Small electronics and appliance shops still close housings by hand with a pneumatic or electric screwdriver. It is slow, screws get missed, and wrists suffer. We sell bench equipment to such shops from a catalogue, and we want a benchtop screw fastening robot that one operator can serve. The operator pours in loose screws, puts a product in its fixture and presses start. While that product is being fastened, the operator unloads and reloads the next one, so the screwdriver hardly waits.

The machine runs two shifts a day in a dry, heated room. It stands on an ordinary workbench with a shelf above. Hoses and cables may reach out behind it. A screw that stays proud or never arrives must be noticed. An emergency stop to ISO 13850 must halt all motion and free the product, and the head must not sink when power fails. The customer fits guards to suit the line. The shop's own fitter does the servicing with hand tools. This is a middle-priced machine: cost matters, but less than a dependable cycle.

| Target or limit | Value |
|---|---|
| Yearly volume | 300 |
| Screw | M3 x 8 pan head, ISO 7045 |
| Product in its fixture | up to 180 x 150 mm, 80 mm high |
| Fixture and product together | 10 kg |
| Time for each screw, 50 mm apart | 3 s at most |
| Tightening torque | 0.5 to 1.5 N m, adjustable |
| Return to a taught place | within 0.2 mm |
| Supply | 230 V, 500 W at most; air at 0.5 MPa |
| Bench space, with the screw supply | 1,100 wide, 750 deep, 950 mm high |
| Mass, complete | 90 kg at most |

---

**Three seconds for a screw**

An M3 x 8 screw has a 0.5 mm pitch, so it needs up to 16 turns. At 1,000 rpm that takes 0.96 s. About 2 s remain for moving, lowering, lifting and bringing the next screw, and this decides how screws reach the bit.

Picking them from a tray beside the machine loses. A 500 mm trip at 600 mm/s takes about 0.95 s each way, which uses up the 2 s before anything is picked. I blow each screw through a tube into jaws under the bit while the head moves on. The tube bore is 6.5 mm. A screw is 10.4 mm long over its head, so it cannot turn over on the way.

**Two products under one screwdriver**

A single moving table stops work during loading. A turntable carries two fixtures, but it sweeps a circle past the operator's hands and still leaves both positioning axes on the head. I choose two tables that slide fore and aft, with a gantry across them.

The tables are 200 x 170 mm with their middles 310 apart. With 500 mm of X travel the bit gets within 5 mm of their outer edges. The tables travel 300 mm. Fully forward, a table's rear edge is 47 mm ahead of the bit's line, so it can be loaded there.

X and both Y axes each have the same kind of drive. A 10 mm lead ball screw would have to turn at 3,600 rpm for 600 mm/s, too fast for a stepper. A 20-tooth, 3 mm pitch belt pulley moves 60 mm a turn and needs only 600 rpm. There the closed-loop motor gives 0.8 N m, and 0.8 / 0.00955 m = 84 N. At 5 m/s² a loaded table of about 12 kg needs 60 N, and the X load of about 9 kg needs 45 N. A 1,000-line encoder gives 60 / 4,000 = 0.015 mm a count.

Each of these axes has two 15 mm rails and four blocks. On X the bit pushes with about 51 N, 194 mm ahead of the rail seats. That is 10 N m, or 170 N on each rail at 58 mm spacing, which is little for such blocks.

Z must hold a weight, so it gets a ball screw with a 10 mm lead. At 1,800 rpm, 0.3 N m gives 2π x 0.3 / 0.01 = 188 N, or about 170 N after losses. The hanging 3.5 kg needs 34 N plus 18 N to accelerate. A ball screw runs back under load, so a spring-applied 0.5 N m brake sits on its lower end and holds about 310 N. The motor is folded behind the Z housing and drives by a short belt, which puts its 0.9 kg nearly over the X rails.

**Pushing a screw that is still turning**

The jaws stay still over the work while the bit advances 50 mm through them. A second motor could do this, but the shop has air.

If the air fails, the screwdriver and its slides, about 12 N, would sink through that stroke. A lift spring on a rod beside them prevents it. It has 70 coils of 1.1 mm wire at 8.9 mm mean diameter, so its rate is 79,000 x 1.1⁴ / (8 x 8.9³ x 70) = 0.29 N/mm, and it pushes up with 22 N at the top and 37 N at the bottom. A 12 mm cylinder at 0.5 MPa gives 56 N, too little against this spring and the two below. A 16 mm one gives 100 N down and 90 N up.

The cylinder should not have to follow the thread. It runs to a stop screw, and two springs carry the driver down the last 8 mm, one screw length. Each is 0.9 mm wire, 8.1 mm mean diameter, 9 coils, so its rate is 79,000 x 0.9⁴ / (8 x 8.1³ x 9) = 1.35 N/mm. Compressed by 7 to 15 mm, the pair gives 19 to 41 N. With the lift spring that makes 78 N at most, which the cylinder can hold. The driver adds about 10 N of weight. A proximity switch looks at the driver below the springs, to tell a seated screw from a proud one. As drawn it sees 4 mm and stands 0.5 mm from its target at full depth, so a screw up to 3.5 mm proud can pass. A ring sensor on the feed tube sees each screw pass.

The screwdriver is bought complete, with a clutch for 0.4 to 1.76 N m.

**From a heap to single screws**

Screws slide from a hopper into a slow drum, whose vanes lift them and drop them on a vibrated track. Its 3.4 mm gap lets the shank through and holds the 5.6 mm head. Brushes sweep off screws that lie across it. At the end a sliding fork takes one screw, moves 14 mm sideways and lets it fall into the outlet. The fork's crank turns at 75 rpm, so a screw is ready every 0.8 s.

**Frame and making**

The mass limit rules out a steel base. The 635 x 563 x 10 mm deck weighs 9.7 kg in 6061 aluminium and 28 kg in steel, and on a machine that adds up to about 75 kg, that alone would go past 90 kg. At 300 a year, extrusion dies pay for the long pieces: side rails, fascia, columns, beam, Y beds and Z bed, all in 6063. Extrusions are not straight enough for guides, so on the belt axes the rail seats are raised and can be skimmed, and one rail of each pair lies against a milled lip. Most plates and small blocks are milled 6061. The X and Z covers, tray and feeder case are laser-cut and bent sheet, which needs no tooling. The nose and separator are steel because screws rub on them all day, and the jaws are hardened.

Where two dowels locate a piece on one neighbour, one fits a hole and the other a slot, so an error in their distance does no harm. The beam's two dowels stand in separate columns, where such an error is likelier, and there too one fits a slot, with 0.5 mm to spare either way.

**Leads, stop and service**

Most leads to the head climb the left column and cross in a chain lying in the beam's rear trough. The 10 mm feed tube would fill the chain's whole 10 mm of height, so it arches over the beam with a free bow behind, and the air hose and screwdriver cable go with it.

The stop button drops a contactor that cuts power to the motors and the screwdriver. It also takes 24 V from the brake, feeder and stroke valve. The brake closes, and the valve's spring sends the bit up off the product. If the air is gone too, the lift spring does it.

A hand valve comes in the box, for the supply hose behind the feeder. Closed, it vents the machine. The regulator lets air flow back, so the cylinder empties too, and the fitter sees the gauge fall to zero.

The order of assembly is base, Y units, wired tray, columns and beam, Z unit, head, then feeder. The electronics tray draws out to the rear. The belts are endless, and each idler's pin slides out once a set screw is loosened, so an X or Y belt is changed without a press.

**Check against the brief**

- Screw: the track, fork and jaws are sized for M3 x 8 pan heads. Reliable feeding is to be tested.
- Product area: met. The bit reaches 95 mm outward from each table's middle, and 90 is needed. Fore and aft it reaches at least 132, for 75.
- Product height: met. At the top of Z the jaws stand 109 mm above the table and the held screw's point 104.
- 10 kg: met, with 60 N needed of 84.
- 3 s a screw: to be tested. Lowering, driving, lifting and a 50 mm move add up to 1.9 s, which leaves 1.1 s for the blow and settling.
- Torque: met, 0.4 to 1.76 N m.
- Proud or missing screws: the depth switch and ring sensor are there, to be tested. First the switch must be set 3.5 mm lower, to trip only at the seated depth. Its face then lies 1 mm below the top of the aluminium stop block, which must be cut back around it. A screw that shoots through the jaws passes both, so the controller also waits for the clutch's signal, and stops the cycle if it doesn't come.
- Two shifts a day: to be tested. The float springs work through their full 8 mm at every screw, and the lift spring through 50 mm. Their fatigue stresses are still to be calculated.
- 0.2 mm: to be tested. The beam is an open section with a torsion constant of at least 65,000 mm⁴. The bit's 10 N m at mid-span twists it by up to 5,000 x 340 / (26,000 x 65,000) = 0.001 rad, or 0.3 mm at the jaws. This comes after the screw has entered its hole, but it is the frame's weak spot. If screws driven there end up more than 0.2 mm off, the beam needs a section stiffer in torsion.
- Bench space: met at about 940 x 660 x 838 mm with Z at the top. The arch of the hoses under the shelf is to be tried.
- Mass: 68 kg was my budget, and the pieces add up to about 75 kg. Met on either figure, to be weighed.
- 500 W: to be tested. The three supplies are rated at 525 W together, and I do not expect them all at full load at once. Their losses come on top, so the cycle's load has to be summed, and the motor currents capped if it passes 500 W.
- Emergency stop and power failure: not met. X and Y have no brakes, so they coast once the power is cut. A safety relay must delay that cut until the drivers have braked them, and the model has none. The usual ones are deeper than the 99 mm between tray and deck, so its place, its delay and its wiring have to be worked out before release, and the stop then tested to the standard. Against sinking, the Z brake holds 310 N where 34 N hangs, and without air the lift spring has at least 22 N for the screwdriver's 12 N. I have no air dump valve or pressure switch: after a stop the cylinder stays under pressure, pushing up, until the fitter closes the hand valve. Whether a dump valve must be added is for the risk assessment to settle, and that is still open.
- Cost: not costed.
- Guards: left to the customer, but the model has no connection for a guard switch. The stop circuit needs one.

One more thing needs watching. The jaws close with only about 2 N each, so a fast screw may not always stop in them. If tests show this, the blow valve's throttle must be closed further or the jaw springs made stiffer.

design.py (build123d, millimetres) builds the pieces and their assembly, and ends with product, the parts list, where each made piece names the folder of its shop programs. Its other words: bodies: what moves as one, the first standing still; joins: how the copies of a body hold; joints: a tree, each at 0 in the pose drawn; stops: copies that meet at the end of a range; loops: pins that close a linkage; couples: gears, screws, belts and cables; followers: pushed along until they touch; springs: their two ends; cables: drawn only; order: each copy with the way it comes from, and how far; show: about six seconds of the product at work; along: threaded on before the wire is fixed; carries: the load of its use; yearly: how many are made in a year; spec: the ratings, loads, sizes and flows of such a product; drives: what moves each axis; tools: tool points with their payload. Part 1 of 5:

FILE: design.py
"""Benchtop screw fastening robot: gantry X and Z, two Y tables, a blow-fed screwdriver and its feeder."""
from contextlib import contextmanager
from functools import cache
from math import atan2, cos, degrees, pi, radians, sin, tan

from build123d import *


# ---------------------------------------------------------------- sizes
PITCH = {2: 0.4, 3: 0.5, 4: 0.7, 5: 0.8, 6: 1.0, 8: 1.25, 10: 1.0}  # ISO 261; M10 is fine
CLEARANCE = {2: 2.4, 3: 3.4, 4: 4.5, 5: 5.5, 6: 6.6, 8: 9}  # ISO 273 medium
COUNTERBORE = {3: 6.5, 4: 8, 5: 9.5, 8: 14}
COUNTERBORE_DEPTH = {3: 3, 4: 4.2, 5: 5.2, 8: 8.2}
DOWEL_SEAT = {2: 1.98, 3: 2.98, 4: 3.98, 6: 5.98}  # reamed for a press on ISO 2338 m6
DOWEL_SLOT = {3: (4, 3.03), 4: (5, 4.03), 6: (7, 6.03)}  # length and width for the second dowel of a pair
LEAD_IN, RELIEF_W, SLIT_W = 0.4, 1.5, 1.5
CLINCH_HOLE = {3: 4.2, 4: 5.4}

# Base: x from the middle, y from the lower fascia, z from the bench
BASE_HALF, BASE_DEPTH, FOOT_H, DECK_TOP = 340, 620, 18, 139
DECK_HALF, DECK_FRONT, LEDGE_HALF = 318, 56, 290
DECK_T, TRAY_T, PANEL_T, BRACKET_T, LEDGE_Y = 10, 2, 1.5, 3, 70
TRAY_Z, TRAY_FLANGE_HALF, TRAY_FLANGE_H = 28, 300, 22  # a drawer; its load stays clear of the Y motors' lanes
TRAY_TOP = TRAY_Z + TRAY_T
FASCIA_NOSE, FASCIA_BROW, FASCIA_SLOPE, FASCIA_WALL, FASCIA_CAP_T = -24, 36, 27, 3, 2
START_X, STOP_X, BUTTON_DOWN = (-140, 113), 224, 34
USB_X, RESET_X, PENDANT_X, ROCKER_X, CONTROL_Z = -271, 118, 172, 277, 43
FOOT_XY = [(x, y) for x in (-300, 300) for y in (76, 575)]
INLET_X, FAN_X, LINK_X, REAR_Z, REAR_CLIP_XZ = 250, 0, (-100, -65), 84, (-160, 118)
DRIVER_XY = {"y1": (-50, 430), "z": (-50, 300), "x": (40, 300), "y2": (40, 430)}
SUPPLIES = {  # x, y, width, length, thread and places of the holes below
    "Motor supply": (248, 240, 115, 215, 4, [(-25, -75), (25, -75), (-25, 75), (25, 75)]),
    "Tool supply": (55, 150, 97, 129, 3, [(-14.5, -13.5), (18.5, -13.5)]), "Logic supply": (-55, 165, 97, 99, 3, [(-3, 29), (-3, -26)])}
BOARD_XY, BOARD_SIZE, BOARD_T, BOARD_INSET, STANDOFF_H = (0, 545), (150, 100), 1.6, 5, 10
PH_PITCH, XH_PITCH, VH_PITCH = 2, 2.5, 3.96  # JST plugs for 2, 3 and 10 A
CONTROLLER_PLUGS = {  # from the board's middle
    "y1": (-55, 43), "z": (-36, 43), "x": (-17, 43), "y2": (2, 43), "feeder": (18.5, 43), "screwdriver": (32.5, 43), "tool supply": (44, 43), "fan": (54, 43),
    "home x": (-68, 30), "home z": (-68, 18), "depth": (-68, 6), "ring": (-68, -6), "raised": (-68, -18), "brake": (68, 6), "valve": (68, 18), "relay": (68, 30), "24 V": (68, -28),
    "usb": (-56, -43), "home y1": (-42, -43), "start 1": (-30, -43), "start 2": (-20, -43), "reset": (-10, -43), "pendant": (4, -43), "home y2": (18, -43), "stop": (52, -43)}
DIN_XY, RELAY_X, FILTER_XY, PANEL_EARTH_XZ = (240, 460), -21, (245, 540), (195, 62)
EARTH_Y, EARTH_X = 590, {"deck": 200, "panel": 216, "inlet": 238, "terminals": 258, "fascia": 292}  # a stud for each earth wire
DECK_EARTH_XY, FASCIA_EARTH_XY, FASCIA_LEDGE_Z, LUG_T, TOOTHED_T = (200, 480), (200, DECK_FRONT + 7), 122, 0.8, 0.5

# Gantry: the beam's origin is the middle of its web's front face
COLUMN_W, COLUMN_D, COLUMN_Y, COLUMN_RIB = 35, 145, 547.5, 50
BEAM_Y, BEAM_Z, BEAM_HALF, BEAM_HIGH, END_COVER_T = 511, 528, 372, 56, 3
BEAM_FRONT, BEAM_BACK, BEAM_LIP, BEAM_FLOOR = -36, 109, 47, -50
COLUMN_H = BEAM_Z - BEAM_HIGH - FOOT_H
COLUMN_X = BASE_HALF + COLUMN_W / 2
COLUMN_BOLT_Z, COLUMN_DOWEL_DEPTH, DUCT_Y, DUCT_Z, DUCT_D, LEAD_D = (29, 125), 12, 25, 80, 22, 9
MOTOR_WAY_X, MOTOR_WAY_HALF = 306, 32  # the X motor goes in here
COVER_T, COVER_FLAT, COVER_WING, X_COVER_Y = 2, 30, 10, -49
CHAIN_Y, CHAIN_W, CHAIN_H, CHAIN_R, CHAIN_TOP, CHAIN_PITCH = 81, 28, 15, 36, 73, 20
CHAIN_BEND, CHAIN_FIXED, CHAIN_LINK_T = -256, -36, 4

# Belt axes: y along the travel from its middle, z from the face that carries the drive
X_TRAVEL, Y_TRAVEL, Z_TRAVEL = 500, 300, 100
X_AT, Y_AT, Z_AT = -111, -15, -10
X_GAUGE, Y_GAUGE, Z_GAUGE = 29, 33, 29  # rail from the middle
RAIL_SEAT, BLOCK_TOP, BLOCK_STEP, BLOCK_L, CARRIAGE_HALF = 5, 21, 34, 42, 56
RAIL_PAST, DATUM, DATUM_W, DATUM_H = 65, 7.5, 3, 2  # rails run 10 past the blocks; one MGN15 rail of a pair lies against a milled lip
STRIKER_T, STRIKER_HALF, STRIKER_Z = 2, 12.5, (-5, 6)  # the buffers meet these plates, and not the blocks' caps
IDLER_WAY_HALF, IDLER_WAY_L, IDLER_WAY_R, IDLER_WAY_DEPTH = 14, 8, 5, 1  # room for the idler's flange in an overrun
IDLER_PAST, MOTOR_PAST, SENSOR_PAST = 69, 88, 17
END_STOP_W, END_STOP_L, END_STOP_H, BUFFER_Z, BUFFER_L, BUFFER_STUD = 15, 30, 20, 16, 10, 6
PULLEY_TEETH, BELT_PITCH, BELT_W, BELT_T, BELT_LOW = 20, 3, 15, 1.2, 5  # HTD 3M
PULLEY_R, PULLEY_HUB, JAW_W, TOOTH_GAP_W, TOOTH_GAP_DEPTH = 9.17, 3.5, 8, 2.1, 1.2
TOOTH_GAP_Y, JAW_HALF, JAW_SCREW_Y = [(k - 3.5) * BELT_PITCH for k in range(8)], 12.5, 9
IDLER_D, IDLER_W, IDLER_BORE, IDLER_SEAT, IDLER_SEAT_L, IDLER_PIN = 24, 18, 9, 10.99, 5, 5  # seats for two 685 bearings
CHEEK_T, YOKE_ROOF, YOKE_H, YOKE_THROAT, YOKE_STEP, YOKE_TAIL, TAIL_H = 3, 22, 27, -14, -19, -34, 18  # idler fork
IDLER_SPACER_L, IDLER_SPACER_D, IDLER_SPACER_END, IDLER_COLLAR = 8, 6.9, 2, 8.6  # the collar keeps the spacer in line for the pin
MOTOR_SQUARE, MOTOR_PILOT, MOTOR_SHAFT, MOTOR_SHAFT_L, MOTOR_FLAT, MOTOR_L, MOTOR_FLANGE = 47.14, 38.1, 8, 25, 3.5, 78, 5  # NEMA 23
MOTOR_WALL, MOTOR_POCKET, MOTOR_POCKET_R, PULLEY_HUB_R = 6, 62, 11, 8  # the motor is let in, so that its shaft lies under the belt
Y_UNIT_X, Y_MIDDLE, UNIT_HALF, Y_UNIT_H = 155, 330, 63, 30
WIRE_DUCT_XY, WIRE_DUCT_SIZE = (Y_UNIT_X, 387), (80, 60, 20)  # keeps the tray's own leads below the Y2 motor
Y_FRONT, Y_BACK, Y_CAP_T, Y_FLOOR = -273, 287, 3, 3
TABLE_SIZE, TABLE_LOW, TABLE_T, TABLE_GRID = (200, 170), 38, 10, 25

# Z unit: origin on the bed's back at the height of the beam's middle
Z_UNIT_Y, Z_LOW, Z_HIGH, Z_END_T, Z_FLOOR, Z_WALL, Z_COVER_Y = 452, -155, 170, 8, -8, -42, -54
Z_MIDDLE, Z_BLOCK_TOP, Z_WEB, Z_EAR_X, Z_EAR_HALF, Z_EAR = 12, 13, -37, 42.5, 32.5, -64
COVER_BAR_HALF, COVER_BAR_T, COVER_BAR_H, COVER_BAR_SCREW_X = 22, 10, 15, 8  # below the cap, for the cover's second pair of screws
Z_CARRIAGE_HALF, Z_BLOCK_STEP, Z_BLOCK_L, Z_RAIL_L = 37, 18, 34.7, 185  # two MGN12C blocks a rail, and 7 of overrun
SCREW_END, SCREW_END_FLAT, SCREW_TAIL, SCREW_TAIL_FLAT, BRAKE_SCREW_Z = 6.35, 2.6, 46, 3.5, 29
SCREW_Y, SCREW_LEAD, Z_BELT_SPAN, Z_MOTOR_FACE, Z_PLATE_T = -28, 10, 75, 141, 8
UPPER_BEARING, LOWER_BEARING, BEARING_BLOCK_H, BEARING_W = 132, -115, 20, 7  # outer faces of the blocks
BEARING_DEPTH, SPACER_L, BALL_NUT_FLANGE = 13.8, 4, 10  # the thrust pair stands 0.2 proud, so that its retainer clamps it
BEARING_SEAT, BELT_WAY_HALF, BELT_WAY_LOW = 21.98, 16, 149  # 22 N7 for 708 and 608 bearings
HOOD_BACK, HOOD_LOW, HOSE_SLOPE = 96, 78, 20
X_LEAD, Z_LEAD_X, Z_LEAD_Z, HOSE_SLOT_Z = -358, 45, 122, 97  # ways for leads and hoses

# Head: origin on the bit's axis at the top of the nose bracket
BIT_Y, HEAD_Z, STROKE, FLOAT = 312, 300, 50, 8
TOOL_BACK, SLIDE_BACK, SLIDE_FRONT, SLIDER_BACK, SLIDER_FRONT = 76, 66, 58, 45, 31
TOOL_HALF, SLIDE_HALF, HEAD_TOP, TOOL_LOW = 53, 27, 313, 197
FLOAT_RAIL_Z, FLOAT_RAIL_L, FLOAT_BLOCK_L, UPPER_BLOCK, LOWER_BLOCK = 162, 295, 45, 215, 145
PUSHER_LOW, PUSHER_BAR, HOLDER_LOW, HOLDER_TOP, CLAMP_T = 183, 195, 129, 161, 12
CYLINDER_XY, CYLINDER_TOP, ROD_X = (45, 38), 478, 20
STOP_LOW, STOP_TOP, CLAMP_SCREW_X, NOSE_SCREW_Y = 78, 96, 29, -10
CLAMP_DOWEL_DEPTH = 6
SEAT_LOW, SEAT_TOP, LIFT_XY, LIFT_ROD_END, LIFT_ROD_L = 26, 44, (-40, 38), (4, 8, 6), 156  # the spring that lifts the screwdriver without air
SLIDE_LOW, UPSTAND_HALF, UPSTAND_T, UPSTAND_H, ARM_HALF = 0.5, 19, 8, 30, 7.5  # the nose bracket reaches up behind the slide plate
LUG_END, LUG_LOW, CHANNEL_W, CHANNEL_DEPTH, DEPTH_GAP = 40, 149, 27.04, 2, 0.5  # the holder fits over its MGN12 block; its lug faces the depth switch
INLET_ANGLE, JUNCTION, BRANCH_L, PIPE_L, TUBE_ANGLE, TUBE_AIM, TUBE_HELD = 30, -38, 26, 24, 25, -46, 186
BORE_D, PIPE_BORE, INLET_BORE, NOSE_BORE, NOSE_BORE_L, BIT_GUIDE = 6.5, 6.6, 6.8, 7, 24, 4.2  # the screw's way widens at each joint
NOSE_LOW, JAW_TIP, JAW_PIN, JAW_SPRING_Z, BIT_TIP, BIT_D = -47, -64, (10.5, -25), -16.5, -20.5, 4
DRIVER_NECK, NOSE_NECK, NOSE_HALF, JAW_TOP = 30, 10, 7, NOSE_LOW - 0.5
JAW_MOUTH, JAW_KNEE, JAW_RAMP, JAW_BORE = 7.6, -59.5, 30, 3.2  # the head of an ISO 7045 M3 x 8 rests on the ramps with 5 of its shank out
FLOAT_ROD_END, PUSH_ROD_END, PIPE_FOOT = (4, 8, 5), (5, 10, 8), (10, 6.5, 12)  # thread, its length, the shank
PUSH_ROD_L, BRANCH_THREAD, PIPE_PILOT = 90, 7, 2.5  # the pilot fills the tap drill's hole to its floor
TUBE_D, TUBE_SEAT, TUBE_WAY, TUBE_SOCKET, RING_SENSOR_L, TUBE_CLAMP_HALF, TUBE_PINCH_Y, TUBE_SLIT_END = 10, 9.8, 15, 18, 25, 11, -9, 10

# Feeder: origin in the middle of the front face's width, at the underside
FEEDER_AT, FEEDER_HALF, FEEDER_L, FEEDER_H, FEEDER_R = (-469, 152, 42), 91, 358, 238, 78
CHIN_Y, CHIN_Z, FLANGE_W = 60, 52, 18
CASE_HALF = FEEDER_HALF - PANEL_T
WINDOW_HALF, WINDOW_LOW, WINDOW_T = 52, 135, 3
FEEDER_BUTTON_X, FEEDER_BUTTON_Z, CHIN_PORT_X, CHIN_PORT_DOWN = (-17, 12, 41), 80, (-68, -42, -5, 20), 30
LID_KNOB_Y = 267
TRACK_TOP, TRACK_LOW, TRACK_GAP, TRACK_T, TRACK_FRONT, TRACK_BACK = 160, 138, 3.4, 2, 52, 255  # for M3 x 8 screws
VIBRATOR_Y, STAND_H, VIBRATOR_TOP = 118, 60, 128
DRUM_Z, DRUM_R, DRUM_FRONT, DRUM_BACK, DRUM_POST_Y, POST_T = 150, 70, 205.5, 275, 288, 12
VANE_W, VANE_L, VANE_LEAN, WING_Y, WING_HALF, HOLD_DOWN_Y = 18.5, 66, 45, 240, 13, (76, 212)
BRUSH_Y, BRUSH_W, BRUSH_TIP, BRUSH_TURNS = 219, 12, 13, (0, 180)  # between wings and strip; the bristles pass 0.6 above hanging heads
HOPPER_Y, CHUTE_LOW, CHUTE_SLOPE, CHUTE_HALF = 203, 112, 30, 50
SEPARATOR_LOW, FORK_FLOOR, SEPARATOR_TOP, FORK_STROKE, POCKET_Y, CRANK_XY = 132, 148, 162.8, 14, 48, (35, 42)
HEAD_LEDGE, LEDGE_BEVEL, LEDGE_SLOPE, GATE_HALF, GATE_LOW = TRACK_TOP - 0.2, 0.5, 30, 3.2, 150  # the screw hangs by its head from the track to the outlet
OUTLET_X, OUTLET_ROOM = -12, 8.5
FORK_Y, KEEL_W, FORK_LEDGE, POCKET_BACK, POCKET_END, POCKET_RAMP, POCKET_R = (41.6, 50.7), 3.1, HEAD_LEDGE - 0.1, 45, 4.8, (3, 1), 2.2  # one head deep
SEPARATOR_X, SEPARATOR_Y, SEPARATOR_STEP, WELL_D, WELL_FLOOR, TRACK_WAY = (-32, 54), (26, 74), 17, 26, 136, (4.5, 135, 3.2)
SEPARATOR_COVER_T, FORK_SENSOR_X = 5, -25
FORK_T, CRANK_D, CRANK_L, HUB_D, HUB_L, HUB_JOURNAL, HUB_BORE, BUSH_D = 14.5, 22, 10, 30, 20, 11.94, 6, 16
FEEDER_BOARD_XY, FEEDER_BOARD_SIZE, BLOW_VALVE_XY, BLOW_PORT_Y = (-56, 128), (54, 96), (55, 137), 7  # the valve's screws come out clear of the foot
FEEDER_PLUGS = {"drum": (-21, 21), "robot": (-21, 7), "socket": (-21, -10), "buttons": (-21, -27),
                "valve": (21, 31), "vibrator": (21, -10), "sensors": (21, -21.5), "fork": (21, -33)}

CUT, KEEP = Mode.SUBTRACT, Mode.INTERSECT
UP, DOWN, LEFT, RIGHT, FRONT, BACK = (0, 0, 1), (0, 0, -1), (-1, 0, 0), (1, 0, 0), (0, -1, 0), (0, 1, 0)
ON, BELOW = (Align.CENTER, Align.CENTER, Align.MIN), (Align.CENTER, Align.CENTER, Align.MAX)


# ---------------------------------------------------------------- sketches and features
def grid(us, vs):
    return [(u, v) for u in us for v in vs]


def both(u):
    return (-u, u)


def spots(way, level, points):
    """Places on a face that looks along way; points are its two other coordinates."""
    k = [abs(w) for w in way].index(1)
    return [Plane((*p[:k], level, *p[k:]), x_dir=BACK if k == 0 else RIGHT, z_dir=way).location for p in points]


def within(frame, places):
    return [frame * place for place in places]


def sunk(places, depth):
    return [place * Pos(0, 0, -depth) for place in places]


def behind(places, depth):
    """The same places on the far side of a wall."""
    return [place * Rot(180, 0, 0) for place in sunk(places, depth)]


def outline(points):
    """A closed sketch through (u, v) or (u, v, corner radius)."""
    with BuildSketch(mode=Mode.PRIVATE) as sketch:
        Polygon(*[p[:2] for p in points], align=None)
        for p in points:
            if len(p) > 2 and p[2]:
                fillet(sketch.vertices().sort_by_distance((p[0], p[1], 0))[0], p[2])
    return sketch.sketch


def oblong(u0, u1, v0, v1, r=0):
    return [(u0, v0, r), (u1, v0, r), (u1, v1, r), (u0, v1, r)]


def with_left(points):
    return points + [(-p[0], *p[1:]) for p in reversed(points)]


def with_lower(points):
    return points + [(p[0], -p[1], *p[2:]) for p in reversed(points)]


def folded(line, t):
    """The section of sheet t thick about its middle line; inside radius t unless a corner gives its own."""
    way = [(Vector(b[:2]) - Vector(a[:2])).normalized() for a, b in zip(line, line[1:])]
    sides = {1: [], -1: []}
    for p, a, b in zip(line, way[:1] + way, way + way[-1:]):
        out = Vector(-a.Y - b.Y, a.X + b.X) * (t / 2 / (1 + a.dot(b)))
        turn, inner = a.cross(b).Z, p[2] if len(p) > 2 else t
        for s, side in sides.items():
            side.append((p[0] + s * out.X, p[1] + s * out.Y, 0 if abs(turn) < 1e-6 else inner + t * (s * turn < 0)))
    return sides[1] + sides[-1][::-1]


def prism(axis, points, start, end, mode=Mode.ADD):
    plane, way = {"x": (Plane.YZ, RIGHT), "y": (Plane.XZ, BACK), "z": (Plane.XY, UP)}[axis]
    extrude(Pos(Vector(way) * start) * (plane * outline(points)), amount=end - start, dir=way, mode=mode)


def block(x0, x1, y0, y1, z0, z1, mode=Mode.ADD):
    with Locations(((x0 + x1) / 2, (y0 + y1) / 2, (z0 + z1) / 2)):
        Box(abs(x1 - x0), abs(y1 - y0), abs(z1 - z0), mode=mode)


def turned(points, at=Location(), mode=Mode.ADD):
    """A half section (radius, z) revolved about z."""
    revolve(at * (Plane.XZ * outline(points)), Axis.Z.located(at), mode=mode)


def hexagon(flats):
    return [(flats / 3**0.5 * cos(k * pi / 3), flats / 3**0.5 * sin(k * pi / 3)) for k in range(6)]


def bosses(places, d, height):
    with Locations(*places):
        Cylinder(d / 2, height, align=ON)


def holes(places, d, depth):
    with Locations(*places):
        Cylinder(d / 2, depth, align=BELOW, mode=CUT)


def led_in(places, d, depth):
    holes(places, d, depth)
    with Locations(*places):
        Cone(d / 2, d / 2 + LEAD_IN, LEAD_IN, align=BELOW, mode=CUT)


def threaded_end(d, length, shank):
    """The half section of a stud below a shoulder at z = 0, with chamfer and relief."""
    core = round(d / 2 - 0.68 * PITCH[d], 1)
    return [(core, -length), (d / 2, d / 2 - core - length), (d / 2, -RELIEF_W), (core, -RELIEF_W), (core, 0), (shank / 2, 0)]


def drilled(places, d, depth):
    """Blind holes that end in the drill's point."""
    holes(places, d, depth)
    with Locations(*sunk(places, depth)):
        Cone(0, d / 2, d / 2 / tan(radians(70)), align=BELOW, mode=CUT)


def tapped(places, d, depth):
    drilled(places, round(d - PITCH[d], 1), depth + 2 * PITCH[d])
    holes(places, d, depth)


def cleared(places, d, depth):
    holes(places, CLEARANCE[d], depth)


def counterbored(places, d, depth):
    cleared(places, d, depth)
    holes(places, COUNTERBORE[d], COUNTERBORE_DEPTH[d])


def countersunk(places, d, depth):
    """For ISO 10642 heads."""
    cleared(places, d, depth)
    with Locations(*places):
        Cone(d / 2, 1.12 * d, 0.62 * d, align=BELOW, mode=CUT)


def windows(places, width, height, r, depth):
    with BuildSketch(mode=Mode.PRIVATE) as sketch:
        if 2 * r < min(width, height):
            RectangleRounded(width, height, r)
        else:
            SlotOverall(max(width, height), min(width, height), rotation=90 * (height > width))
    extrude([place * sketch.face() for place in places], amount=-depth, mode=CUT)


def dowel_slot(pair, d, depth):
    """At the second place of a pair and in line with the first: it sets the angle and leaves their distance free."""
    (first, second), (length, width) = pair, DOWEL_SLOT[d]
    place = Plane(second.position, x_dir=first.position - second.position, z_dir=second.z_axis.direction).location
    windows([place], length, width, width / 2, depth)


# ---------------------------------------------------------------- frames and hole patterns
HERE = [Location()]
BEAM = Pos(0, BEAM_Y, BEAM_Z)
ALONG_X = Plane((0, 0, 0), x_dir=DOWN, z_dir=FRONT).location
UPRIGHT = Plane((0, 0, 0), x_dir=LEFT, z_dir=FRONT).location
Z_UNIT = Pos(X_AT, Z_UNIT_Y, BEAM_Z)
ALONG_Z = Pos(0, Z_FLOOR, Z_MIDDLE) * UPRIGHT
HEAD = Pos(X_AT, BIT_Y, HEAD_Z)
INLET = Pos(0, 0, JUNCTION) * Rot(0, INLET_ANGLE, 0)
TUBE_LINE = Pos(0, 0, TUBE_AIM) * Rot(0, TUBE_ANGLE, 0)
FEEDER = Pos(*FEEDER_AT)
SLOPE = Pos(0, FASCIA_BROW, DECK_TOP) * Rot(FASCIA_SLOPE, 0, 0) * Pos(0, -BUTTON_DOWN, 0)
CHIN = Pos(0, 0, CHIN_Z) * Rot(90 + degrees(atan2(CHIN_Y, CHIN_Z)), 0, 0) * Pos(0, -CHIN_PORT_DOWN, 0)
DRUM = Plane((0, DRUM_BACK, DRUM_Z), x_dir=RIGHT, z_dir=FRONT).location


def rail_holes(length, pitch):
    count = int((length - 12) // pitch) + 1
    return [(k - (count - 1) / 2) * pitch for k in range(count)]


def rail_screws(length, pitch, lines, level):
    """Every other hole from both ends takes a screw."""
    ys = rail_holes(length, pitch)
    return spots(UP, level, grid(lines, [y for k, y in enumerate(ys) if min(k, len(ys) - 1 - k) % 2 == 0]))


def motor_screws(way, level, u, v):
    return spots(way, level, [(u + a, v + b) for a, b in grid(both(MOTOR_SQUARE / 2), both(MOTOR_SQUARE / 2))])


def block_screws(gauge, level):
    """MGN15C blocks: M3, 25 x 20."""
    return spots(UP, level, [(x + a, y + b) for x, y in grid(both(gauge), both(BLOCK_STEP)) for a, b in grid(both(12.5), both(10))])


def small_block_screws(level, z):
    """MGN12H blocks: M3, 20 x 20."""
    return spots(FRONT, level, [(a, z + b) for a, b in grid(both(10), both(10))])


def board_holes(size):
    return grid(both(size[0] / 2 - BOARD_INSET), both(size[1] / 2 - BOARD_INSET))


DECK_SIDE_XY = grid(both(305), (100, 260, 420, 580))
DECK_FRONT_XY = grid((-260, 0, 260), [DECK_FRONT + 7])
TRAY_XZ = grid(both(150), [TRAY_Z + 14])
REAR_XZ = grid(both(329), (29, 126))
FASCIA_PORTS = [(34, 131), (49, 114), (-18, 95), (49, 50), (6, 24)]
DRIVER_SCREW_XY = [(x, y + b) for x, y in DRIVER_XY.values() for b in both(56)]
SUPPLY_SCREWS = [(d, [(x + a, y + b) for a, b in places]) for x, y, _, _, d, places in SUPPLIES.values()]
DIN_SCREW_XY = [(DIN_XY[0] + a, DIN_XY[1]) for a in both(42)]
FILTER_SCREW_XY = [(FILTER_XY[0] + a, FILTER_XY[1]) for a in both(32)]
WIRE_DUCT_SCREW_XY = [(WIRE_DUCT_XY[0] + a, WIRE_DUCT_XY[1]) for a in both(25)]
EARTH_XY = grid(EARTH_X.values(), [EARTH_Y])
BOARD_SCREW_XY = [(BOARD_XY[0] + a, BOARD_XY[1] + b) for a, b in board_holes(BOARD_SIZE)]
FAN_XZ = [(FAN_X + a, REAR_Z + b) for a, b in grid(both(25), both(25))]
COLUMN_TOP_XY = grid(both(COLUMN_X), [COLUMN_Y - BEAM_Y + y for y in (-COLUMN_RIB, 0, COLUMN_RIB)])
BEAM_PORTS = grid((-23, 13, 101), both(51))
HATCH_XZ = grid((318, 358), both(37))
COVER_BLOCK_X, COVER_SCREW_Z, COVER_BLOCK_XY = 356.5, both(17), grid(both(9), [-31])
COVER_BLOCK_SCREW_XY = [(x + a, y) for x in both(COVER_BLOCK_X) for a, y in COVER_BLOCK_XY]
CHAIN_TRAY_XY = grid((-290, -160, -30), [47])
CHAIN_FIXED_XY = grid([CHAIN_FIXED + 8], [CHAIN_Y + b for b in both(7)])
END_STOP_XY = grid([0], (13, 24))
SENSOR_SCREW_XY = grid(both(3.5), [-11])
FLAG_SCREW_XZ, STRIKER_XZ, PIN_SCREW_XZ = grid((6.5, 13), [3]), grid(both(8.5), [3]), [(0, (YOKE_ROOF + YOKE_H) / 2)]
FORK_SCREW_XY, ANCHOR_SCREW_XY, TENSION_Z = grid(both(8), [-26]), grid(both(8), [-43]), 12
BELT_JAW_X = (PULLEY_R - JAW_W / 2, PULLEY_R + BELT_T + JAW_W / 2)
Y_BED_XY = grid(both(56), (-230, 5, 240))
Y_BED_DOWEL_XY, TABLE_DOWEL_XY, BEAM_DOWEL_X = grid([56], (-210, 220)), grid(both(70), [0]), 367
Y_CAP_LOW, Y_CAP_HIGH = grid(both(54), [7]), grid(both(58.5), [23.5])
TABLE_SCREW_XY = grid(both(70), both(37.5))
Z_MOUNT_XZ = grid(both(46), both(50))
Z_BLOCK_HOLES = grid(both(10), both(7.5))  # MGN12C: M3, 20 x 15
Z_BLOCK_SCREW_XZ = [(x + a, z + b) for x, z in grid(both(Z_GAUGE), both(Z_BLOCK_STEP)) for a, b in Z_BLOCK_HOLES]
Z_END_XY = grid(both(58.5), (-8, -26))
BEARING_SCREW_X, RETAINER_XY = both(10), grid(both(15.5), [-6])
Z_PLATE_X, HOOD_SCREW_X, HOOD_SCREW_Y, VALVE_XY = both(45), both(15), 83, grid([46], (30, 64))
EAR_XZ = grid(both(47.5), (-22, 0, 22))
EAR_HEIGHT = BEAM_Z + Z_MIDDLE + Z_AT - HEAD_Z
SLIDE_XZ = grid(both(20), (208, 296))
TOOL_SIDE_YZ = grid([(TOOL_BACK + SLIDE_BACK) / 2], (219, 241, 287))
CYLINDER_BRACKET_XZ = grid((34, 47), [HEAD_TOP - 7])
UPSTAND_SCREW_XZ, UPSTAND_DOWEL_XZ, CLAMP_DOWEL_XY = grid(both(13), [23]), grid(both(13), [8]), grid(both(15), [41])
FLOAT_DATUM_XZ, Z_DATUM_XZ = grid([7.5], (45, 280)), grid([Z_GAUGE + 7.5], [Z_MIDDLE + z for z in both(75)])  # pins that an MGN12 rail is pushed against
STOP_BLOCK_YZ = grid([(SLIDE_BACK + SLIDE_FRONT) / 2], (STOP_LOW + 4.5, STOP_TOP - 4.5))
SEAT_YZ = grid([(SLIDE_BACK + SLIDE_FRONT) / 2], (SEAT_LOW + 4.5, SEAT_TOP - 4.5))
ROD_XY = grid(both(ROD_X), [CYLINDER_XY[1]])
DEPTH_SWITCH_XY, STOP_SCREW_XY = (34, CYLINDER_XY[1]), (47, CYLINDER_XY[1])
RING_SENSOR_XY = grid(both(7), [14])
FEEDER_FOOT_XY = grid(both(60), (98, 338))
SIDE_HOOD_YZ = [(315, FEEDER_H - 10), (123, FEEDER_H - 10), (95, FEEDER_H - 10), (10, 140), (10, 87)]
SIDE_CHASSIS_YZ = [(FEEDER_L - 10, 122), (340, 10), (84, 10)]
WINDOW_SCREW_Z, WINDOW_SCREW_XY = WINDOW_LOW + 6, grid(both(40), [FEEDER_R + 16])
STAND_XY = grid([0], [VIBRATOR_Y + b for b in both(15)])
DRUM_POST_XY = grid(both(15), [DRUM_POST_Y + POST_T / 2])
SEPARATOR_POST_XY, SEPARATOR_COVER_XY = grid((-24, 11), [68]), grid((-24, 11), [33])
FEEDER_BOARD_SCREW_XY = [(FEEDER_BOARD_XY[0] + a, FEEDER_BOARD_XY[1] + b) for a, b in board_holes(FEEDER_BOARD_SIZE)]
BLOW_VALVE_SCREW_XY = [(BLOW_VALVE_XY[0], BLOW_VALVE_XY[1] + b) for b in both(17)]
FEEDER_REAR = {"Regulator": (55, 70, 30), "Gauge": (55, 150, 40), "Air fitting": (0, 35, 14)}  # x, z, hole
TRACK_SCREW_YZ = grid([VIBRATOR_Y + b for b in both(25)], [TRACK_LOW + 5])
HUB_SCREW_XY = [(10 * cos(radians(a)), 10 * sin(radians(a))) for a in (30, 150, 270)]
BRUSH_PLACES = [Rot(0, 0, a) * spots(RIGHT, DRUM_R, [(0, DRUM_BACK - BRUSH_Y)])[0] for a in BRUSH_TURNS]
DRUM_MOTOR_XY = grid(both(15.5), [0]) + grid([0], both(15.5))


# ---------------------------------------------------------------- base
SIDE_RAIL = [(BASE_HALF, FOOT_H, 2), (BASE_HALF, 38), (BASE_HALF - 4, 42), (BASE_HALF - 4, 116), (BASE_HALF, 119), (BASE_HALF, DECK_TOP, 6),
             (DECK_HALF, DECK_TOP), (DECK_HALF, DECK_TOP - DECK_T), (LEDGE_HALF, DECK_TOP - DECK_T, 1), (LEDGE_HALF, 121, 1), (DECK_HALF, 121, 2),
             (DECK_HALF, TRAY_TOP + 4, 1), (DECK_HALF - 8, TRAY_TOP + 4, 1), (DECK_HALF - 8, TRAY_TOP + 1, 1), (DECK_HALF, TRAY_TOP + 1),
             (DECK_HALF, TRAY_Z), (LEDGE_HALF, TRAY_Z, 1), (LEDGE_HALF, FOOT_H, 1)]
SIDE_RAIL_VOID = oblong(DECK_HALF + 4, BASE_HALF - 8, 42, 115, 3)


@cache
def make_right_side_rail():
    with BuildPart() as rail:
        prism("y", SIDE_RAIL, DECK_FRONT, BASE_DEPTH)
        prism("y", SIDE_RAIL_VOID, DECK_FRONT, BASE_DEPTH, CUT)
        holes(spots(UP, DECK_TOP - DECK_T, DECK_SIDE_XY), 5, 8)
        holes(spots(DOWN, FOOT_H, FOOT_XY), 8, TRAY_Z - FOOT_H)
        tapped(spots(BACK, BASE_DEPTH, REAR_XZ), 4, 10)
        tapped(spots(RIGHT, BASE_HALF, grid([COLUMN_Y + y for y in both(COLUMN_RIB)], COLUMN_BOLT_Z)), 8, 15)
        drilled(spots(RIGHT, BASE_HALF, grid([COLUMN_Y], COLUMN_BOLT_Z)), DOWEL_SEAT[6], 12)
        holes(spots(RIGHT, BASE_HALF, [(COLUMN_Y + DUCT_Y, DUCT_Z)]), DUCT_D, BASE_HALF - DECK_HALF)
    return rail.part


@cache
def make_left_side_rail():
    other = mirror(make_right_side_rail(), Plane.YZ)
    with BuildPart() as rail:
        add(other)
    return rail.part


def slope_z(y, under=0):
    return DECK_TOP - (FASCIA_BROW - y) * tan(radians(FASCIA_SLOPE)) - under / cos(radians(FASCIA_SLOPE))


FASCIA_HALF = BASE_HALF - FASCIA_CAP_T
FASCIA_FACE = [(DECK_FRONT, FOOT_H), (0, FOOT_H, 2), (0, 63, 3), (FASCIA_NOSE, 79, 9), (FASCIA_NOSE, slope_z(FASCIA_NOSE), 12), (FASCIA_BROW, DECK_TOP, 12), (DECK_FRONT, DECK_TOP)]
FASCIA = FASCIA_FACE[1:] + [  # ledges and screw bosses
    (DECK_FRONT, DECK_TOP - DECK_T), (LEDGE_Y, DECK_TOP - DECK_T), (LEDGE_Y, FASCIA_LEDGE_Z), (DECK_FRONT, FASCIA_LEDGE_Z), (DECK_FRONT, 109, 2), (44, 109, 2), (44, 119, 2), (51, 119, 2), (51, 135, 2),
    (39, 135, 2), (39, 126, 2), (29, 126, 2), (29, slope_z(29, FASCIA_WALL)), (-20, slope_z(-20, FASCIA_WALL), 8), (-20, 100), (-13, 100, 2), (-13, 90, 2), (-20, 90),
    (-20, 81, 5), (FASCIA_WALL, 65, 6), (FASCIA_WALL, 29), (11, 29, 2), (11, 22, 2), (51, 22, 2), (51, 45, 2), (44, 45, 2), (44, 55, 2), (DECK_FRONT, 55, 2),
    (DECK_FRONT, TRAY_Z), (LEDGE_Y, TRAY_Z, 7), (LEDGE_Y, FOOT_H, 1)]


@cache
def make_fascia():
    with BuildPart() as fascia:
        prism("x", FASCIA, -FASCIA_HALF, FASCIA_HALF)
        for s, way in ((-1, LEFT), (1, RIGHT)):
            block(s * (LEDGE_HALF - 1), s * BASE_HALF, DECK_FRONT, 80, 0, DECK_TOP, CUT)
            tapped(spots(way, s * FASCIA_HALF, FASCIA_PORTS), 3, 8)
        holes(spots(UP, DECK_TOP - DECK_T, [*DECK_FRONT_XY, FASCIA_EARTH_XY]), 4, 7)
        holes(within(SLOPE, spots(UP, 0, grid(START_X, [0]))), 19.2, FASCIA_WALL)
        holes([SLOPE * Pos(STOP_X, 0, 0)], 16.2, FASCIA_WALL)
        holes(spots(FRONT, 0, [(RESET_X, CONTROL_Z)]), 12.2, FASCIA_WALL)
        holes(spots(FRONT, 0, [(PENDANT_X, CONTROL_Z)]), 16.2, FASCIA_WALL)
        windows(spots(FRONT, 0, [(ROCKER_X, CONTROL_Z)]), 28, 22, 3, FASCIA_WALL)
        windows(spots(FRONT, 0, [(USB_X, CONTROL_Z)]), 17, 10, 3, FASCIA_WALL)
    return fascia.part


@cache
def make_fascia_cap():
    with BuildPart() as cap:
        prism("x", FASCIA_FACE, 0, FASCIA_CAP_T)
        cleared(spots(LEFT, 0, FASCIA_PORTS), 3, FASCIA_CAP_T)
    return cap.part


def drive_holes(frame, travel):
    """What a belt axis needs in the 10 mm wall that carries it: NEMA 23 seat, fork, anchor."""
    motor_y, idler_y = travel / 2 + MOTOR_PAST, -travel / 2 - IDLER_PAST
    holes([frame * Pos(0, motor_y, 0)], MOTOR_PILOT + 0.1, DECK_T)
    windows(within(frame, spots(DOWN, -DECK_T, [(0, motor_y)])), MOTOR_POCKET, MOTOR_POCKET, MOTOR_POCKET_R, DECK_T - MOTOR_WALL)
    holes(within(frame, motor_screws(UP, RAIL_SEAT, 0, motor_y)), 4, DECK_T + RAIL_SEAT)
    holes(within(frame * Pos(0, idler_y, 0), spots(UP, 0, FORK_SCREW_XY + ANCHOR_SCREW_XY)), 4, DECK_T)


def sensor_place(travel, gauge):
    return Pos(-gauge, -travel / 2 - CARRIAGE_HALF - SENSOR_PAST, RAIL_SEAT)


def end_stop_places(reach, gauge, level=RAIL_SEAT):
    """The faces of both stops; the carriage's end comes as far as reach."""
    return [Pos(gauge, s * (reach + BUFFER_L), level) * Rot(0, 0, turn) for s, turn in ((-1, 180), (1, 0))]


def end_stop_screws(places, level=0):
    return [screw for place in places for screw in within(place, spots(UP, level, END_STOP_XY))]


def seat_screws(travel, gauge):
    """M3 holes in the rail seats: rails and home sensor."""
    return rail_screws(travel + 2 * RAIL_PAST, 40, both(gauge), RAIL_SEAT) + within(sensor_place(travel, gauge), spots(UP, 0, SENSOR_SCREW_XY))


Y_LEAD_XY = (-Y_GAUGE, -258)  # the home sensor's lead


@cache
def make_deck():
    with BuildPart() as deck:
        block(-DECK_HALF + 0.3, DECK_HALF - 0.3, DECK_FRONT + 0.3, BASE_DEPTH - 0.3, DECK_TOP - DECK_T, DECK_TOP)
        countersunk(spots(UP, DECK_TOP, DECK_SIDE_XY), 5, DECK_T)
        countersunk(spots(UP, DECK_TOP, DECK_FRONT_XY), 4, DECK_T)
        holes(spots(UP, DECK_TOP, [DECK_EARTH_XY]), 4, DECK_T)
        for x in both(Y_UNIT_X):
            unit = Pos(x, Y_MIDDLE, DECK_TOP)
            drive_holes(unit, Y_TRAVEL)
            holes(within(unit, spots(UP, 0, Y_BED_XY)), 4, DECK_T)
            holes(within(unit, spots(UP, 0, Y_BED_DOWEL_XY)), DOWEL_SEAT[6], DECK_T)
            holes([unit * Pos(*Y_LEAD_XY)], LEAD_D, DECK_T)
    return deck.part


@cache
def make_tray():
    back = BASE_DEPTH - TRAY_T / 2
    with BuildPart() as tray:
        prism("x", folded([(DECK_FRONT + 1, TRAY_T / 2), (back, TRAY_T / 2), (back, TRAY_FLANGE_H)], TRAY_T), *both(DECK_HALF - 1))
        for s in both(1):
            block(s * TRAY_FLANGE_HALF, s * DECK_HALF, BASE_DEPTH - 4 * TRAY_T, BASE_DEPTH, 0, TRAY_FLANGE_H, CUT)
        holes(spots(BACK, BASE_DEPTH, [(x, z - TRAY_Z) for x, z in TRAY_XZ]), CLINCH_HOLE[4], TRAY_T)
        for d, places in SUPPLY_SCREWS:
            cleared(spots(DOWN, 0, places), d, TRAY_T)
        holes(spots(DOWN, 0, DRIVER_SCREW_XY + DIN_SCREW_XY + FILTER_SCREW_XY + WIRE_DUCT_SCREW_XY), CLINCH_HOLE[4], TRAY_T)
        holes(spots(DOWN, 0, BOARD_SCREW_XY), CLINCH_HOLE[3], TRAY_T)
        holes(spots(DOWN, 0, EARTH_XY), 4, TRAY_T)
        windows(spots(DOWN, 0, grid([x + a for x in both(Y_UNIT_X) for a in (-20, 0, 20)], (110, 155, 200))), 4, 30, 2, TRAY_T)
    return tray.part


@cache
def make_rear_panel():
    with BuildPart() as panel:
        prism("y", with_left([(BASE_HALF, FOOT_H, 2), (BASE_HALF, DECK_TOP, 6)]), 0, PANEL_T)
        cleared(spots(FRONT, 0, REAR_XZ + TRAY_XZ + FAN_XZ), 4, PANEL_T)
        windows(spots(FRONT, 0, [(INLET_X, REAR_Z)]), 47, 27.5, 2, PANEL_T)  # IEC 60320 C14 inlet with fuse
        holes(spots(FRONT, 0, grid(LINK_X, [REAR_Z])), 16.2, PANEL_T)
        holes(spots(FRONT, 0, [PANEL_EARTH_XZ]), 4, PANEL_T)
        cleared(spots(FRONT, 0, [REAR_CLIP_XZ]), 3, PANEL_T)
        for x, length in zip(range(-21, 22, 7), (34, 46, 52, 54, 52, 46, 34)):
            windows(spots(FRONT, 0, [(FAN_X + x, REAR_Z)]), 4, length, 2, PANEL_T)
        windows(spots(FRONT, 0, grid(range(-280, -199, 10), [REAR_Z])), 4, 54, 2, PANEL_T)
    return panel.part


def bare_board(size):
    with BuildPart() as board:
        prism("z", oblong(*both(size[0] / 2), *both(size[1] / 2)), 0, BOARD_T)
        holes(spots(DOWN, 0, board_holes(size)), 3.2, BOARD_T)
    return board.part


@cache
def make_controller_board():
    return bare_board(BOARD_SIZE)


# ---------------------------------------------------------------- pieces that X, Y1 and Y2 share
@cache
def make_end_stop():
    with BuildPart() as stop:
        block(*both(END_STOP_W / 2), 0, END_STOP_L, 0, END_STOP_H)
        counterbored(spots(UP, END_STOP_H, END_STOP_XY), 4, END_STOP_H)
        tapped(spots(FRONT, 0, [(0, BUFFER_Z)]), 4, BUFFER_STUD)
    return stop.part


@cache
def make_idler_spacer():
    end, collar = IDLER_SPACER_L / 2, IDLER_SPACER_L / 2 - IDLER_SPACER_END
    with BuildPart() as spacer:
        turned(with_lower([(2.55, end), (IDLER_SPACER_D / 2, end), (IDLER_SPACER_D / 2, collar), (IDLER_COLLAR / 2, collar)]))
    return spacer.part


@cache
def make_buffer_plate():
    with BuildPart() as plate:
        prism("y", oblong(*both(STRIKER_HALF), *STRIKER_Z, 1), 0, STRIKER_T)
        cleared(spots(FRONT, 0, STRIKER_XZ), 3, STRIKER_T)
    return plate.part


@cache
def make_idler_fork():
    with BuildPart() as fork:
        prism("x", [(YOKE_TAIL, 0), (7, 0), (7, YOKE_H), (YOKE_STEP, YOKE_H), (YOKE_STEP, TAIL_H), (YOKE_TAIL, TAIL_H)], -13, 13)
        block(-13, 13, YOKE_THROAT, 7, CHEEK_T, YOKE_ROOF, CUT)
        holes(spots(UP, YOKE_H, [(0, 0)]), IDLER_PIN, YOKE_H)  # H7: the ISO 2338 h8 pin draws out for a change of belt
        holes(spots(BACK, 7, PIN_SCREW_XZ), 3, 7)
        windows(spots(UP, TAIL_H, FORK_SCREW_XY), 4.5, 8.5, 2.25, TAIL_H)
        tapped(spots(FRONT, YOKE_TAIL, [(0, TENSION_Z)]), 4, 12)
    return fork.part


@cache
def make_tension_anchor():
    with BuildPart() as anchor:
        block(-13, 13, -48, -38, 0, TAIL_H)
        cleared(spots(UP, TAIL_H, ANCHOR_SCREW_XY), 4, TAIL_H)
        cleared(spots(FRONT, -48, [(0, TENSION_Z)]), 4, 10)
    return anchor.part


@cache
def make_belt_jaw():  # grooved for HTD 3M teeth; its twin backs the belt with its plain side
    with BuildPart() as jaw:
        block(*both(JAW_W / 2), *both(JAW_HALF), BELT_LOW - BLOCK_TOP + 1, 0)
        with Locations(*[(JAW_W / 2, y, 0) for y in TOOTH_GAP_Y]):
            Box(2 * TOOTH_GAP_DEPTH, TOOTH_GAP_W, 40, mode=CUT)
        tapped(spots(UP, 0, grid([0], both(JAW_SCREW_Y))), 3, 8)
    return jaw.part


@cache
def make_home_flag():
    with BuildPart() as flag:
        prism("z", folded([(17, -0.5), (0, -0.5), (0, -22)], 1), -4.5, 6)
        block(-1, 23, -10, 1, -9, 0, CUT)
        cleared(spots(BACK, 0, FLAG_SCREW_XZ), 3, 1)
    return flag.part


def rail_seats(gauge, half, floor):
    """(across, up) over both raised seats, beginning at the datum lip."""
    edge, lip = gauge + DATUM, RAIL_SEAT + DATUM_H
    return [(edge + DATUM_W, floor), (edge + DATUM_W, lip), (edge, lip), (edge, RAIL_SEAT),
            *with_left([(gauge - half, RAIL_SEAT), (gauge - half, floor)]), (-gauge - half, RAIL_SEAT), (-gauge - half, floor)]


def striker_places(gauge):
    return [Pos(gauge, 0, BLOCK_TOP) * Rot(0, 0, turn) * Pos(0, CARRIAGE_HALF, 0) for turn in (180, 0)]


def carriage_holes(gauge, t):
    counterbored(block_screws(gauge, BLOCK_TOP + t) + spots(UP, BLOCK_TOP + t, grid(BELT_JAW_X, both(JAW_SCREW_Y))), 3, t)
    tapped(within(Pos(-gauge, 0, BLOCK_TOP), spots(FRONT, -CARRIAGE_HALF, FLAG_SCREW_XZ)), 3, 6)
    for place in striker_places(gauge):
        tapped(within(place, spots(BACK, 0, STRIKER_XZ)), 3, 7)
    windows(spots(DOWN, BLOCK_TOP, [(0, -CARRIAGE_HALF)]), 2 * IDLER_WAY_HALF, 2 * IDLER_WAY_L, IDLER_WAY_R, IDLER_WAY_DEPTH)


# ---------------------------------------------------------------- Y units
Y_BED_SIDE = [(UNIT_HALF - 1, 0), (UNIT_HALF - 1, 1.5), (UNIT_HALF, 1.5), (UNIT_HALF, 13), (50, 13), (50, Y_FLOOR, 1)]
Y_BED = Y_BED_SIDE + rail_seats(Y_GAUGE, 8, Y_FLOOR) + with_left(Y_BED_SIDE)[len(Y_BED_SIDE):]
Y_COVER = with_left([(UNIT_HALF - 3, Y_UNIT_H, 2), (UNIT_HALF, Y_UNIT_H - 3, 2), (UNIT_HALF, 19), (55, 19), (55, Y_UNIT_H - 2, 1)])
Y_SADDLE = with_left([(50, BLOCK_TOP), (50, 14), (65, 14), (65, 10), (75, 10, 1), (75, TABLE_LOW), (65, TABLE_LOW), (65, 18), (54, 18), (54, BLOCK_TOP + 6, 1)])

@cache
def make_y_bed():
    pins = spots(UP, 13, Y_BED_DOWEL_XY)
    with BuildPart() as bed:
        prism("y", Y_BED, Y_FRONT, Y_BACK)
        holes(seat_screws(Y_TRAVEL, Y_GAUGE), 3, RAIL_SEAT)
        holes(end_stop_screws(end_stop_places(Y_TRAVEL / 2 + CARRIAGE_HALF + STRIKER_T, Y_GAUGE)), 4, RAIL_SEAT)
        counterbored(spots(UP, 13, Y_BED_XY), 4, 13)
        holes(pins[:1], 6, 13)
        dowel_slot(pins, 6, 13)
        windows(spots(UP, Y_FLOOR, [(0, -Y_TRAVEL / 2 - IDLER_PAST - 18.5)]), 32, 64, 5, Y_FLOOR)
        holes(spots(UP, Y_FLOOR, [(0, Y_TRAVEL / 2 + MOTOR_PAST)]), 30, Y_FLOOR)
        holes(spots(UP, RAIL_SEAT, [Y_LEAD_XY]), LEAD_D, RAIL_SEAT)
        tapped(spots(FRONT, Y_FRONT, Y_CAP_LOW) + spots(BACK, Y_BACK, Y_CAP_LOW), 4, 9)
    return bed.part


@cache
def make_y_cover():
    with BuildPart() as cover:
        prism("y", Y_COVER, Y_FRONT, Y_BACK)
        tapped(spots(FRONT, Y_FRONT, Y_CAP_HIGH) + spots(BACK, Y_BACK, Y_CAP_HIGH), 3, 8)
    return cover.part


@cache
def make_y_saddle():
    with BuildPart() as saddle:
        prism("y", Y_SADDLE, *both(CARRIAGE_HALF))
        carriage_holes(Y_GAUGE, 6)
        tapped(spots(UP, TABLE_LOW, TABLE_SCREW_XY), 5, 13)
        drilled(spots(UP, TABLE_LOW, TABLE_DOWEL_XY), DOWEL_SEAT[4], 13)
    return saddle.part


@cache
def make_y_end_cap():
    with BuildPart() as cap:
        prism("y", with_left([(UNIT_HALF, 0.3, 1), *Y_COVER[1::-1]]), 0, Y_CAP_T)
        cleared(spots(FRONT, 0, Y_CAP_LOW), 4, Y_CAP_T)
        cleared(spots(FRONT, 0, Y_CAP_HIGH), 3, Y_CAP_T)
    return cap.part


@cache
def make_table():
    pins = spots(UP, TABLE_T, TABLE_DOWEL_XY)
    with BuildPart() as table:
        prism("z", oblong(*both(TABLE_SIZE[0] / 2), *both(TABLE_SIZE[1] / 2), 4), 0, TABLE_T)
        counterbored(spots(UP, TABLE_T, TABLE_SCREW_XY), 5, TABLE_T)
        holes(pins[:1], 4, TABLE_T)
        dowel_slot(pins, 4, TABLE_T)
        with GridLocations(TABLE_GRID, TABLE_GRID, 8, 7):  # M5 fixture grid
            Cylinder(2.5, TABLE_T, align=ON, mode=CUT)
        holes(spots(UP, TABLE_T, grid([0], both(2.5 * TABLE_GRID))), 6, TABLE_T)  # 6 H7 for ISO 2338 dowels
    return table.part


# ---------------------------------------------------------------- gantry
COLUMN = with_lower([(1.5, 40), (0, 42), (0, COLUMN_D / 2, 3), (COLUMN_W, COLUMN_D / 2, 3)])
COLUMN_VOIDS = [oblong(6, COLUMN_W - 4.5, s * a, s * b, 3) for s in both(1) for a, b in ((7, 41), (59, 68))]
BEAM_SECTION = ([(BEAM_BACK, -BEAM_HIGH, 2), (BEAM_BACK, BEAM_HIGH, 2), (96, BEAM_HIGH, 1), (96, 46, 1), (BEAM_BACK - 4, 46, 2), (BEAM_BACK - 4, -46, 2), (96, -46, 1), (96, BEAM_FLOOR),
                 (18, BEAM_FLOOR), (18, -46, 1), (DECK_T, -46, 2), (DECK_T, 46, 2), (18, 46, 1), (18, BEAM_HIGH, 1)]
                + [(BEAM_FRONT, BEAM_HIGH, 2), (BEAM_FRONT, BEAM_LIP), (0, BEAM_LIP, 1)] + [(-up, -across) for across, up in reversed(rail_seats(X_GAUGE, 9, 0))]
                + [(0, -BEAM_LIP, 1), (BEAM_FRONT, -BEAM_LIP), (BEAM_FRONT, -BEAM_HIGH, 2)])
BEAM_DUCT_XY = grid(both(COLUMN_X), [COLUMN_Y + DUCT_Y - BEAM_Y])
X_CARRIAGE = with_left([(46, BLOCK_TOP), (46, 41, 1), (BEAM_HIGH, 41, 1), (BEAM_HIGH, BEAM_Y - Z_UNIT_Y), (42, BEAM_Y - Z_UNIT_Y), (42, BLOCK_TOP + 12)])


@cache
def make_column():
    heights = [z - FOOT_H for z in COLUMN_BOLT_Z]
    pins = spots(LEFT, 0, grid([0], heights))
    with BuildPart() as column:
        prism("z", COLUMN, 0, COLUMN_H)
        for void in COLUMN_VOIDS:
            prism("z", void, 0, COLUMN_H, CUT)
        counterbored(spots(RIGHT, COLUMN_W, grid(both(COLUMN_RIB), heights)), 8, COLUMN_W)
        drilled(pins[:1], 6, COLUMN_DOWEL_DEPTH)
        dowel_slot(pins, 6, COLUMN_DOWEL_DEPTH)
        holes(spots(LEFT, 0, grid(both(DUCT_Y), [DUCT_Z - FOOT_H])), DUCT_D, 6)
        tapped(spots(UP, COLUMN_H, grid([COLUMN_W / 2], (-COLUMN_RIB, 0, COLUMN_RIB))), 6, 16)
        drilled(spots(UP, COLUMN_H, [(BEAM_DOWEL_X - BASE_HALF, 0)]), DOWEL_SEAT[6], 16)
    return column.part


@cache
def make_beam():
    pins = spots(DOWN, -BEAM_HIGH, grid(both(BEAM_DOWEL_X), [COLUMN_Y - BEAM_Y]))
    with BuildPart() as beam:
        prism("x", BEAM_SECTION, *both(BEAM_HALF))
        drive_holes(ALONG_X, X_TRAVEL)
        tapped(within(ALONG_X, seat_screws(X_TRAVEL, X_GAUGE)), 3, 8)
        tapped(within(ALONG_X, end_stop_screws(end_stop_places(X_TRAVEL / 2 + CARRIAGE_HALF + STRIKER_T, X_GAUGE))), 4, 8)
        holes(spots(FRONT, -RAIL_SEAT, [(X_LEAD, X_GAUGE)]), LEAD_D, RAIL_SEAT + DECK_T)  # sensor lead
        tapped(spots(LEFT, -BEAM_HALF, BEAM_PORTS) + spots(RIGHT, BEAM_HALF, BEAM_PORTS), 4, 9)
        cleared(spots(DOWN, -BEAM_HIGH, COLUMN_TOP_XY), 6, BEAM_HIGH - BEAM_LIP)
        holes(pins[:1], 6, BEAM_HIGH + BEAM_FLOOR)
        dowel_slot(pins, 6, BEAM_HIGH + BEAM_FLOOR)
        holes(spots(DOWN, -BEAM_HIGH, BEAM_DUCT_XY), DUCT_D, BEAM_HIGH + BEAM_FLOOR)
        holes(spots(UP, BEAM_HIGH, COLUMN_TOP_XY[::3]), 11, BEAM_HIGH - BEAM_LIP)  # for the key
        countersunk(spots(UP, BEAM_HIGH, COVER_BLOCK_SCREW_XY), 3, BEAM_HIGH - BEAM_LIP)
        holes(spots(UP, BEAM_FLOOR, CHAIN_TRAY_XY), 4, BEAM_HIGH + BEAM_FLOOR)
        prism("y", oblong(MOTOR_WAY_X, BEAM_HALF + 10, *both(MOTOR_WAY_HALF), 5), BEAM_BACK - 4, BEAM_BACK, CUT)
        holes(spots(BACK, BEAM_BACK, HATCH_XZ), 3, 4)
    return beam.part


@cache
def make_beam_end_cover():
    nose = X_COVER_Y - COVER_T
    with BuildPart() as cover:
        prism("x", with_lower([(nose, COVER_FLAT, 4), (BEAM_FRONT, COVER_FLAT + BEAM_FRONT - nose, 2), (BEAM_FRONT, BEAM_HIGH, 2), (BEAM_BACK, BEAM_HIGH, 2)]), 0, END_COVER_T)
        cleared(spots(LEFT, 0, BEAM_PORTS), 4, END_COVER_T)
    return cover.part


@cache
def make_motor_hatch():
    with BuildPart() as hatch:
        prism("y", oblong(302, BEAM_HALF - 1, -44, 44, 3), 0, COVER_T)
        cleared(spots(FRONT, 0, HATCH_XZ), 3, COVER_T)
        windows(spots(FRONT, 0, grid(range(318, 359, 10), [0])), 4, 44, 2, COVER_T)
    return hatch.part


COVER_STRIP = folded(with_left([(COVER_FLAT + COVER_WING, COVER_WING - COVER_T / 2), (COVER_FLAT, -COVER_T / 2)]), COVER_T)


@cache
def make_x_cover():
    with BuildPart() as cover:
        prism("x", [(v, u, r) for u, v, r in COVER_STRIP], *both(BEAM_HALF - 0.3))
        cleared(spots(BACK, 0, grid(both(COVER_BLOCK_X), COVER_SCREW_Z)), 3, COVER_T)
    return cover.part


@cache
def make_cover_block():
    high = BEAM_LIP
    with BuildPart() as piece:
        prism("x", [(-26, high), (BEAM_FRONT, high), (BEAM_FRONT, 41, 6.5), (X_COVER_Y, 28), (X_COVER_Y, -28), (BEAM_FRONT, -41, 6.5), (BEAM_FRONT, 0.3 - high), (-26, 0.3 - high)], *both(15.2))
        tapped(spots(FRONT, X_COVER_Y, grid([0], COVER_SCREW_Z)), 3, 8)
        tapped(spots(UP, high, COVER_BLOCK_XY), 3, 8)
    return piece.part


@cache
def make_x_carriage():
    with BuildPart() as carriage:
        prism("y", X_CARRIAGE, *both(CARRIAGE_HALF))
        carriage_holes(X_GAUGE, 12)
        holes(block_screws(X_GAUGE, BEAM_Y - Z_UNIT_Y), COUNTERBORE[3], BEAM_Y - Z_UNIT_Y - BLOCK_TOP - 12)
        tapped(spots(UP, BEAM_Y - Z_UNIT_Y, [(z, x) for x, z in Z_MOUNT_XZ]), 5, 11)
    return carriage.part


CHAIN_BED = CHAIN_TOP - 2 * CHAIN_R - CHAIN_H / 2


@cache
def make_chain_tray():
    low, high = BEAM_FLOOR + COVER_T / 2, CHAIN_BED - COVER_T / 2
    with BuildPart() as tray:
        prism("x", folded([(39, low), (61, low), (61, high), (CHAIN_Y + CHAIN_W / 2, high)], COVER_T), -308, CHAIN_FIXED + 25)
        cleared(spots(DOWN, BEAM_FLOOR, CHAIN_TRAY_XY), 4, COVER_T)
        holes(spots(UP, CHAIN_BED, CHAIN_FIXED_XY), CLINCH_HOLE[3], COVER_T)
    return tray.part


# ---------------------------------------------------------------- Z unit
Z_BED = with_left([(UNIT_HALF, 0, 1), (UNIT_HALF, -32), (UNIT_HALF - 1, -33), (UNIT_HALF - 1, -35), (UNIT_HALF, -36), (UNIT_HALF, Z_WALL, 2), (54, Z_WALL, 1), (54, Z_FLOOR, 1)])
Z_CARRIAGE = with_left([(TOOL_HALF, Z_FLOOR - Z_BLOCK_TOP), (TOOL_HALF, Z_EAR), (Z_EAR_X, Z_EAR), (Z_EAR_X, Z_WEB), (15, Z_WEB), (15, -44, 3)])
Z_END = [(UNIT_HALF, Z_WALL, 2), (41, Z_WALL, 7), (29, Z_COVER_Y)]
Z_SENSOR = ALONG_Z * Pos(Z_GAUGE, -Z_TRAVEL / 2 - Z_CARRIAGE_HALF - SENSOR_PAST, 0)
Z_END_STOPS = within(ALONG_Z, end_stop_places(Z_TRAVEL / 2 + Z_CARRIAGE_HALF, -Z_GAUGE, 0))
BEARING_BLOCK_XZ = grid(BEARING_SCREW_X, (UPPER_BEARING - BEARING_BLOCK_H / 2, LOWER_BEARING + BEARING_BLOCK_H / 2))
